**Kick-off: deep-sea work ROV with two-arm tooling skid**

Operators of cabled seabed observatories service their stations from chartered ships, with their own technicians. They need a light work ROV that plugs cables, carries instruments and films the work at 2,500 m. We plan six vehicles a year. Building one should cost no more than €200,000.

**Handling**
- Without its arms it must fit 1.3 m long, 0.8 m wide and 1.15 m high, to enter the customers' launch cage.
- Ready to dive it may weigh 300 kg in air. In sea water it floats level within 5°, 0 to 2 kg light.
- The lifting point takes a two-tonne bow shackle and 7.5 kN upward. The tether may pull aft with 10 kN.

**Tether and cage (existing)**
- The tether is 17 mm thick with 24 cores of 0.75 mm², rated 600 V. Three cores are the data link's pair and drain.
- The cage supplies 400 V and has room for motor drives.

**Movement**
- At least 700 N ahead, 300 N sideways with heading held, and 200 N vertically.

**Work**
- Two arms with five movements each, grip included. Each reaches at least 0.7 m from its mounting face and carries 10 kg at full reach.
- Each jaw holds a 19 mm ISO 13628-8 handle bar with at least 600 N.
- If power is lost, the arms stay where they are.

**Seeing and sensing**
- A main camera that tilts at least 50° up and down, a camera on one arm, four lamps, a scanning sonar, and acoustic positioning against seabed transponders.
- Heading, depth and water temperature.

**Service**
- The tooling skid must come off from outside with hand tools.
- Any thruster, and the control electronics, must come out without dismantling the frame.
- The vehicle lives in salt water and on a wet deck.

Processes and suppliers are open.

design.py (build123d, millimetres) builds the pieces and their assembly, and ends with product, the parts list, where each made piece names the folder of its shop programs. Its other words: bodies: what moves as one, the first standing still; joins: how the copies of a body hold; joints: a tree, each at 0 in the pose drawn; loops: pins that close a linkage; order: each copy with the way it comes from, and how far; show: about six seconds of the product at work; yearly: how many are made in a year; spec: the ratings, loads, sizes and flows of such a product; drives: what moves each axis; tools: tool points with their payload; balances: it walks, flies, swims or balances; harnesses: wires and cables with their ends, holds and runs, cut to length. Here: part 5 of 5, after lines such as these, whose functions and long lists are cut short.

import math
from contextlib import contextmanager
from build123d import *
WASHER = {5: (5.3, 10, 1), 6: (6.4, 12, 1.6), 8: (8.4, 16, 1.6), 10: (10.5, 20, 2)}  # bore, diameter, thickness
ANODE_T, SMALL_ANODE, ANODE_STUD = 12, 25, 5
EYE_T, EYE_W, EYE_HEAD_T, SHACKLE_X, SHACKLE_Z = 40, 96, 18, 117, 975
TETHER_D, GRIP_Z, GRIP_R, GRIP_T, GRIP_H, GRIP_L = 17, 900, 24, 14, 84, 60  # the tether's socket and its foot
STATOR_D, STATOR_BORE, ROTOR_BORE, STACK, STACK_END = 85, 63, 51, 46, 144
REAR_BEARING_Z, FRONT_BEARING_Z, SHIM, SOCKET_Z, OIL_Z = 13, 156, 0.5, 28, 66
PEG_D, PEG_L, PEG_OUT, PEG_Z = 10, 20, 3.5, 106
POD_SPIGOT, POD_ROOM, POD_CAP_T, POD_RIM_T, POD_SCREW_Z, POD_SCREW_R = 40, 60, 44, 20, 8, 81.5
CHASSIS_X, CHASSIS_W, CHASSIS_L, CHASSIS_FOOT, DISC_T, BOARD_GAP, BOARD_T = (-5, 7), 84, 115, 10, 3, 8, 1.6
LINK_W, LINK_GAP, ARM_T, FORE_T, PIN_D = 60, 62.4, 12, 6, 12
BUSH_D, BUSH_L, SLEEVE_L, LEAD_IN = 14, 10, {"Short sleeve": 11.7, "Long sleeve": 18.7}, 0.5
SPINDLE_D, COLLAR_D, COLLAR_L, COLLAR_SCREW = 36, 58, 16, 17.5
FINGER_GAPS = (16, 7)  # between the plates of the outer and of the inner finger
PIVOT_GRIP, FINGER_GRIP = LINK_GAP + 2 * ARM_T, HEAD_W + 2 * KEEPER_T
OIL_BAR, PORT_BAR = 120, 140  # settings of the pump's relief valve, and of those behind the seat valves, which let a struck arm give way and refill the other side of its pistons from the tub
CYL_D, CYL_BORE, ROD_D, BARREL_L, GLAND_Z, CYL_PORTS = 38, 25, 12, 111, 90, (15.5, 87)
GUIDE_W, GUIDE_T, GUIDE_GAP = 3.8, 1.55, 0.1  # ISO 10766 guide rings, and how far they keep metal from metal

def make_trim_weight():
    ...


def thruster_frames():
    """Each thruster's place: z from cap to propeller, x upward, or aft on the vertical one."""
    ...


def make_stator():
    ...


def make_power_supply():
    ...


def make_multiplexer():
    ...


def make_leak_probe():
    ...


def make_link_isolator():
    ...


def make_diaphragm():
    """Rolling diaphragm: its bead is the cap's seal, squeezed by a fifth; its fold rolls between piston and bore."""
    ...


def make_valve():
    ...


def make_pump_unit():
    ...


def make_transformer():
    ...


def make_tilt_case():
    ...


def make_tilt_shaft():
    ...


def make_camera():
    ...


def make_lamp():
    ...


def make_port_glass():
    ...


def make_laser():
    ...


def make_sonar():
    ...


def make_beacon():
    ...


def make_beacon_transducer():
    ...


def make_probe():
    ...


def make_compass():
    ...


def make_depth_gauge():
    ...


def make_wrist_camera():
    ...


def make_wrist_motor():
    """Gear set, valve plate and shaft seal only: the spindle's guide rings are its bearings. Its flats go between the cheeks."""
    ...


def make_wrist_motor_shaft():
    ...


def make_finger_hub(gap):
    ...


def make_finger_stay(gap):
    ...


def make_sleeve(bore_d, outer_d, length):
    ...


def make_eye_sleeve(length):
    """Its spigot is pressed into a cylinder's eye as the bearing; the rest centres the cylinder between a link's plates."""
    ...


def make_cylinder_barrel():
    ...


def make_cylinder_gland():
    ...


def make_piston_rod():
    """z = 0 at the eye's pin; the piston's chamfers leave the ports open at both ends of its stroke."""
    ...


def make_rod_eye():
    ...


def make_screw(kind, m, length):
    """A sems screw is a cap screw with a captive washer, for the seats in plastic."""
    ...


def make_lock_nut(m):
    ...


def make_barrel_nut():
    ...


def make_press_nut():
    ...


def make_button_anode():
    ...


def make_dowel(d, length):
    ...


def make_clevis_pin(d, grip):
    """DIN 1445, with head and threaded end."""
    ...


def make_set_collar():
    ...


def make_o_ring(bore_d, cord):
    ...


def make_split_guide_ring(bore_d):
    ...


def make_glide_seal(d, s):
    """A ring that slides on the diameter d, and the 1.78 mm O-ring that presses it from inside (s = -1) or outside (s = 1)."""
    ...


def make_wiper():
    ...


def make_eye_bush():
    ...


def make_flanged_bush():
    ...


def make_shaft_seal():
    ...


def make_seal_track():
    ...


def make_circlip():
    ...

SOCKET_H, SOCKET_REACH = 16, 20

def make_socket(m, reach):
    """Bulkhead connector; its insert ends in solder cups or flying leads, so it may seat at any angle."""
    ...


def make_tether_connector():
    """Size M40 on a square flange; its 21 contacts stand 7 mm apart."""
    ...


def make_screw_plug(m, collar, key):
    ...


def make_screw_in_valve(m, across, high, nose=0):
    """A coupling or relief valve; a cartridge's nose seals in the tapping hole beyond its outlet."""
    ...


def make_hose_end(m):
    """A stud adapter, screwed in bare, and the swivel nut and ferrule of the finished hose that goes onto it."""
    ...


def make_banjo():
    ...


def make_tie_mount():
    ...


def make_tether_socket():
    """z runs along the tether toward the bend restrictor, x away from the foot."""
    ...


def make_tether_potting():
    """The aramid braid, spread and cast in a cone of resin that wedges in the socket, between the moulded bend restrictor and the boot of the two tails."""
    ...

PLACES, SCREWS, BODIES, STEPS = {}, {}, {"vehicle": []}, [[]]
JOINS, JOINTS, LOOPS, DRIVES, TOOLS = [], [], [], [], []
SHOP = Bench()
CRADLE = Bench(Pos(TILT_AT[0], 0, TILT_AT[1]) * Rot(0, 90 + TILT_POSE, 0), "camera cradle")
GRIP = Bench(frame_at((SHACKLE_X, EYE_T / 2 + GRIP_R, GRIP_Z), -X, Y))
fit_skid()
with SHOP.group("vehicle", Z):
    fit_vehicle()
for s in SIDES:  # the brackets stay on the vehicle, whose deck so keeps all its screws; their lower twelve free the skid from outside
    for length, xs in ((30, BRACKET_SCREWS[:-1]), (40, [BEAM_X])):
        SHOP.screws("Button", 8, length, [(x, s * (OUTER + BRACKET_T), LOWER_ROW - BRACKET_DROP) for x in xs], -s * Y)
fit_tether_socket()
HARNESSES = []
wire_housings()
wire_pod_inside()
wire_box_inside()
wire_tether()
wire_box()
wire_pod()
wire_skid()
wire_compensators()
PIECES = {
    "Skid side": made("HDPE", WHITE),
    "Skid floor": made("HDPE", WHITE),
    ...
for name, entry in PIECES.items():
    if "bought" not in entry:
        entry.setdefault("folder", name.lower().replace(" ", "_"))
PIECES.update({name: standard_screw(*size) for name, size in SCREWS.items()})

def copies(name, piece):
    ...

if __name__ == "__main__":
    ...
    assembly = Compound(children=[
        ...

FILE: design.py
        *copies("Outer finger hub", make_finger_hub(FINGER_GAPS[0])),  # Outer finger hub
        *copies("Inner finger hub", make_finger_hub(FINGER_GAPS[1])),  # Inner finger hub
        *copies("Outer finger stay", make_finger_stay(FINGER_GAPS[0])),  # Outer finger stay
        *copies("Inner finger stay", make_finger_stay(FINGER_GAPS[1])),  # Inner finger stay
        *copies("Short sleeve", make_eye_sleeve(SLEEVE_L["Short sleeve"])),  # Short sleeve
        *copies("Long sleeve", make_eye_sleeve(SLEEVE_L["Long sleeve"])),  # Long sleeve
        *copies("Cylinder barrel", make_cylinder_barrel()),  # Cylinder barrel
        *copies("Cylinder gland", make_cylinder_gland()),  # Cylinder gland
        *copies("Piston rod", make_piston_rod()),  # Piston rod
        *copies("Rod eye", make_rod_eye()),  # Rod eye
        *copies("Stator", make_stator()),  # Stator
        *copies("Rotor", make_sleeve(ROTOR_BORE, STATOR_BORE - 1.2, STACK + 4)),  # Rotor
        *copies("Bearing 6001 inner ring", make_sleeve(12, 17.1, 8)),  # Bearing 6001 inner ring
        *copies("Bearing 6001 outer ring", make_sleeve(17.2, 28, 8)),  # Bearing 6001 outer ring
        *copies("Bearing 6002 inner ring", make_sleeve(15, 20.4, 9)),  # Bearing 6002 inner ring
        *copies("Bearing 6002 outer ring", make_sleeve(20.5, 32, 9)),  # Bearing 6002 outer ring
        *copies("Shaft seal", make_shaft_seal()),  # Shaft seal
        *copies("Seal track", make_seal_track()),  # Seal track
        *copies("Circlip", make_circlip()),  # Circlip
        *copies("Cap seal", make_o_ring(80, 3)),  # Cap seal
        *copies("Pod seal", make_o_ring(138, 3.53)),  # Pod seal
        *copies("Gland seal", make_o_ring(21.5, 2)),  # Gland seal
        *copies("Port seal", make_o_ring(4, 1.5)),  # Port seal
        *copies("Piston seal", make_glide_seal(CYL_BORE, -1)),  # Piston seal
        *copies("Rod seal", make_glide_seal(ROD_D, 1)),  # Rod seal
        *copies("Union seal", make_glide_seal(SPINDLE_D, -1)),  # Union seal
        *copies("Rod wiper", make_wiper()),  # Rod wiper
        *copies("Jaw seal", make_o_ring(18.5, 2)),  # Jaw seal
        *copies("Flanged bush", make_flanged_bush()),  # Flanged bush
        *copies("Eye bush", make_eye_bush()),  # Eye bush
        *copies("Thrust washer", make_sleeve(SPINDLE_D + 0.2, 41, 1)),  # Thrust washer
        *copies("Split guide ring", make_split_guide_ring(SPINDLE_D - 2 * GUIDE_T)),  # Split guide ring
        *copies("Split piston guide ring", make_split_guide_ring(CYL_BORE - 2 * GUIDE_T)),  # Split piston guide ring
        *copies("Split rod guide ring", make_split_guide_ring(ROD_D)),  # Split rod guide ring
        *copies("Drive pin", make_dowel(5, 28)),  # Drive pin
        *copies("Cheek dowel", make_dowel(6, 20)),  # Cheek dowel
        *copies("Saddle peg", make_dowel(PEG_D, PEG_L)),  # Saddle peg
        *copies("Pod peg", make_dowel(6, 16)),  # Pod peg
        *copies("Lift dowel", make_dowel(10, 35)),  # Lift dowel
        *copies("Jaw pin", make_dowel(6, 45)),  # Jaw pin
        *copies("Cradle pin", make_dowel(PIN_D, 40)),  # Cradle pin
        *copies("Lever pin", make_dowel(PIN_D, LINK_W)),  # Lever pin
        *copies("Pivot pin", make_clevis_pin(PIN_D, PIVOT_GRIP)),  # Pivot pin
        *copies("Finger pin", make_clevis_pin(8, FINGER_GRIP)),  # Finger pin
        *copies("Set collar", make_set_collar()),  # Set collar
        *copies("Bearing shim", make_sleeve(12.1, 16, SHIM)),  # Bearing shim
        *copies("Trim weight", make_trim_weight()),  # Trim weight
        *copies("Anode", make_sleeve(6.6, 50, ANODE_T)),  # Anode
        *copies("Small anode", make_sleeve(6.6, SMALL_ANODE, SMALL_ANODE)),  # Small anode
        *copies("Button anode", make_button_anode()),  # Button anode
        *copies("Lock nut M5", make_lock_nut(5)),  # Lock nut M5
        *copies("Lock nut M6", make_lock_nut(6)),  # Lock nut M6
        *copies("Lock nut M8", make_lock_nut(8)),  # Lock nut M8
        *copies("Lock nut M10", make_lock_nut(10)),  # Lock nut M10
        *copies("Washer M5", make_sleeve(*WASHER[5])),  # Washer M5
        *copies("Washer M6", make_sleeve(*WASHER[6])),  # Washer M6
        *copies("Washer M8", make_sleeve(*WASHER[8])),  # Washer M8
        *copies("Washer M10", make_sleeve(*WASHER[10])),  # Washer M10
        *copies("Float washer", make_sleeve(10.5, 30, 2.5)),  # Float washer
        *copies("Barrel nut", make_barrel_nut()),  # Barrel nut
        *copies("Press nut", make_press_nut()),  # Press nut
        *copies("Tie mount", make_tie_mount()),  # Tie mount
        *copies("Spacer M3", make_sleeve(3.2, 6, BOARD_GAP)),  # Spacer M3
        *copies("Oil plug M5", make_screw_plug(5, 8, 3)),  # Oil plug M5
        *copies("Bleed screw", make_screw_in_valve(5, 8, 9)),  # Bleed screw
        *copies("Oil plug M12", make_screw_plug(12, 17, 6)),  # Oil plug M12
        *copies("Vent plug", make_screw_plug(12, 17, 6)),  # Vent plug
        *copies("Pod relief valve", make_screw_in_valve(12, 17, 16)),  # Pod relief valve
        *copies("Oil relief valve", make_screw_in_valve(5, 10, 16)),  # Oil relief valve
        *copies("Fill coupling", make_screw_in_valve(8, 14, 28)),  # Fill coupling
        *copies("Port relief valve", make_screw_in_valve(8, 10, 9, 28)),  # Port relief valve
        *copies("Hose end M5", make_hose_end(5)),  # Hose end M5
        *copies("Hose end M8", make_hose_end(8)),  # Hose end M8
        *copies("Hose end M12", make_hose_end(12)),  # Hose end M12
        *copies("Banjo", make_banjo()),  # Banjo
        *copies("Signal connector", make_socket(12, SOCKET_REACH)),  # Signal connector
        *copies("Power connector", make_socket(12, SOCKET_REACH)),  # Power connector
        *copies("Pod connector", make_socket(12, POD_CAP_T)),  # Pod connector
        *copies("Supply connector", make_socket(16, POD_CAP_T)),  # Supply connector
        *copies("Trunk connector", make_socket(20, SOCKET_REACH)),  # Trunk connector
        *copies("Pod trunk connector", make_socket(20, POD_CAP_T)),  # Pod trunk connector
        *copies("Link connector", make_socket(12, SOCKET_REACH)),  # Link connector
        *copies("Tether connector", make_tether_connector()),  # Tether connector
        *copies("Link isolator", make_link_isolator()),  # Link isolator
        *copies("Tether socket", make_tether_socket()),  # Tether socket
        *copies("Tether potting", make_tether_potting()),  # Tether potting
        *copies("Diaphragm", make_diaphragm()),  # Diaphragm
        *copies("Valve", make_valve()),  # Valve
        *copies("Pump unit", make_pump_unit()),  # Pump unit
        *copies("Transformer", make_transformer()),  # Transformer
        *copies("Power supply", make_power_supply()),  # Power supply
        *copies("Video multiplexer", make_multiplexer()),  # Video multiplexer
        *copies("Leak probe", make_leak_probe()),  # Leak probe
        *copies("Wrist motor", make_wrist_motor()),  # Wrist motor
        *copies("Wrist motor shaft", make_wrist_motor_shaft()),  # Wrist motor shaft
        *copies("Tilt actuator", make_tilt_case()),  # Tilt actuator
        *copies("Tilt actuator shaft", make_tilt_shaft()),  # Tilt actuator shaft
        *copies("Camera", make_camera()),  # Camera
        *copies("Camera glass", make_port_glass()),  # Camera glass
        *copies("Lamp", make_lamp()),  # Lamp
        *copies("Lamp glass", make_port_glass()),  # Lamp glass
        *copies("Laser pointer", make_laser()),  # Laser pointer
        *copies("Sonar", make_sonar()),  # Sonar
        *copies("Beacon", make_beacon()),  # Beacon
        *copies("Beacon transducer", make_beacon_transducer()),  # Beacon transducer
        *copies("Temperature probe", make_probe()),  # Temperature probe
        *copies("Compass", make_compass()),  # Compass
        *copies("Depth gauge", make_depth_gauge()),  # Depth gauge
        *copies("Wrist camera", make_wrist_camera()),  # Wrist camera
        *copies("Button screw M4x10", make_screw("Button", 4, 10)),  # Button screw M4x10
        *copies("Button screw M4x12", make_screw("Button", 4, 12)),  # Button screw M4x12
        *copies("Button screw M5x16", make_screw("Button", 5, 16)),  # Button screw M5x16
        *copies("Button screw M5x22", make_screw("Button", 5, 22)),  # Button screw M5x22
        *copies("Button screw M6x18", make_screw("Button", 6, 18)),  # Button screw M6x18
        *copies("Button screw M6x20", make_screw("Button", 6, 20)),  # Button screw M6x20
        *copies("Button screw M6x35", make_screw("Button", 6, 35)),  # Button screw M6x35
        *copies("Button screw M8x25", make_screw("Button", 8, 25)),  # Button screw M8x25
        *copies("Button screw M8x30", make_screw("Button", 8, 30)),  # Button screw M8x30
        *copies("Button screw M8x35", make_screw("Button", 8, 35)),  # Button screw M8x35
        *copies("Button screw M8x40", make_screw("Button", 8, 40)),  # Button screw M8x40
        *copies("Button screw M8x60", make_screw("Button", 8, 60)),  # Button screw M8x60
        *copies("Button screw M8x65", make_screw("Button", 8, 65)),  # Button screw M8x65
        *copies("Cap screw M3x8", make_screw("Cap", 3, 8)),  # Cap screw M3x8
        *copies("Cap screw M3x16", make_screw("Cap", 3, 16)),  # Cap screw M3x16
        *copies("Cap screw M4x6", make_screw("Cap", 4, 6)),  # Cap screw M4x6
        *copies("Cap screw M4x12", make_screw("Cap", 4, 12)),  # Cap screw M4x12
        *copies("Cap screw M4x16", make_screw("Cap", 4, 16)),  # Cap screw M4x16
        *copies("Cap screw M4x20", make_screw("Cap", 4, 20)),  # Cap screw M4x20
        *copies("Cap screw M4x25", make_screw("Cap", 4, 25)),  # Cap screw M4x25
        *copies("Cap screw M4x35", make_screw("Cap", 4, 35)),  # Cap screw M4x35
        *copies("Cap screw M4x40", make_screw("Cap", 4, 40)),  # Cap screw M4x40
        *copies("Cap screw M4x45", make_screw("Cap", 4, 45)),  # Cap screw M4x45
        *copies("Cap screw M4x55", make_screw("Cap", 4, 55)),  # Cap screw M4x55
        *copies("Cap screw M5x16", make_screw("Cap", 5, 16)),  # Cap screw M5x16
        *copies("Cap screw M5x20", make_screw("Cap", 5, 20)),  # Cap screw M5x20
        *copies("Cap screw M5x25", make_screw("Cap", 5, 25)),  # Cap screw M5x25
        *copies("Cap screw M6x35", make_screw("Cap", 6, 35)),  # Cap screw M6x35
        *copies("Cap screw M8x25", make_screw("Cap", 8, 25)),  # Cap screw M8x25
        *copies("Cap screw M8x30", make_screw("Cap", 8, 30)),  # Cap screw M8x30
        *copies("Cap screw M10x35", make_screw("Cap", 10, 35)),  # Cap screw M10x35
        *copies("Cap screw M10x110", make_screw("Cap", 10, 110)),  # Cap screw M10x110
        *copies("Cap screw M10x160", make_screw("Cap", 10, 160)),  # Cap screw M10x160
        *copies("Sems screw M5x25", make_screw("Sems", 5, 25)),  # Sems screw M5x25
        *copies("Sems screw M5x35", make_screw("Sems", 5, 35)),  # Sems screw M5x35
        *copies("Sems screw M5x45", make_screw("Sems", 5, 45)),  # Sems screw M5x45
        *copies("Sems screw M5x65", make_screw("Sems", 5, 65)),  # Sems screw M5x65
        *copies("Sems screw M6x100", make_screw("Sems", 6, 100)),  # Sems screw M6x100
        *copies("Sems screw M8x25", make_screw("Sems", 8, 25)),  # Sems screw M8x25
        *copies("Sems screw M8x30", make_screw("Sems", 8, 30)),  # Sems screw M8x30
        *copies("Sems screw M8x40", make_screw("Sems", 8, 40)),  # Sems screw M8x40
        *copies("Sems screw M8x45", make_screw("Sems", 8, 45)),  # Sems screw M8x45
        *copies("Sems screw M8x50", make_screw("Sems", 8, 50)),  # Sems screw M8x50
        *copies("Sems screw M8x80", make_screw("Sems", 8, 80)),  # Sems screw M8x80
        *copies("Sems screw M8x130", make_screw("Sems", 8, 130)),  # Sems screw M8x130
        *copies("Set screw M5x6", make_screw("Set", 5, 6)),  # Set screw M5x6
        *copies("Set screw M5x8", make_screw("Set", 5, 8)),  # Set screw M5x8
        *copies("Set screw M5x16", make_screw("Set", 5, 16)),  # Set screw M5x16
        *copies("Set screw M6x8", make_screw("Set", 6, 8)),  # Set screw M6x8
        *copies("Set screw M6x20", make_screw("Set", 6, 20)),  # Set screw M6x20
    ])

THRUSTERS = [f"{name} thruster" for name in thruster_frames()]
product = {
    "name": "Deep-sea work ROV with two-arm tooling skid",
    "yearly": 6,
    "pieces": PIECES,
    "bodies": BODIES,
    "joins": JOINS,
    "joints": JOINTS,
    "loops": LOOPS,
    "drives": DRIVES,
    "tools": TOOLS,
    "balances": True,  # it swims
    "order": STEPS[0],
    "harnesses": HARNESSES,
    "show": [
        {"move": {**{name: 720 for name in THRUSTERS}, "camera tilt": -45, "starboard jaw": 10, "starboard slew stroke": -16}, "seconds": 1.5},
        {"move": {"port slew stroke": -14, "port shoulder stroke": 14, "port elbow stroke": 32, "port jaw": 7,
                  "starboard shoulder stroke": -12, "starboard elbow stroke": 17, "camera tilt": 5}, "seconds": 1.5},
        {"move": {"port jaw": -4.5, "starboard jaw": -1, "starboard wrist": 90}, "seconds": 0.8},
        {"move": {"port wrist": 90, "port shoulder stroke": -18, "port elbow stroke": 42, "port slew stroke": 16}, "seconds": 1.2},
        {"move": {entry["joint"]: 0 for entry in DRIVES}, "seconds": 1.5},
    ],
    "spec": {"grams": 216000,
             "loads": [{"in": "Cylinder barrel-1", "bar": PORT_BAR}, {"in": "Wrist spindle-1", "bar": PORT_BAR},
                       {"on": "Lifting eye-1", "newtons": 7500, "way": [0, 0, 1], "at": [SHACKLE_X, 0, SHACKLE_Z]},
                       {"on": "Lifting eye-1", "newtons": 10000, "way": [-1, 0, 0], "at": [SHACKLE_X, 0, GRIP_Z]}]},  # the tether termination's rating
}
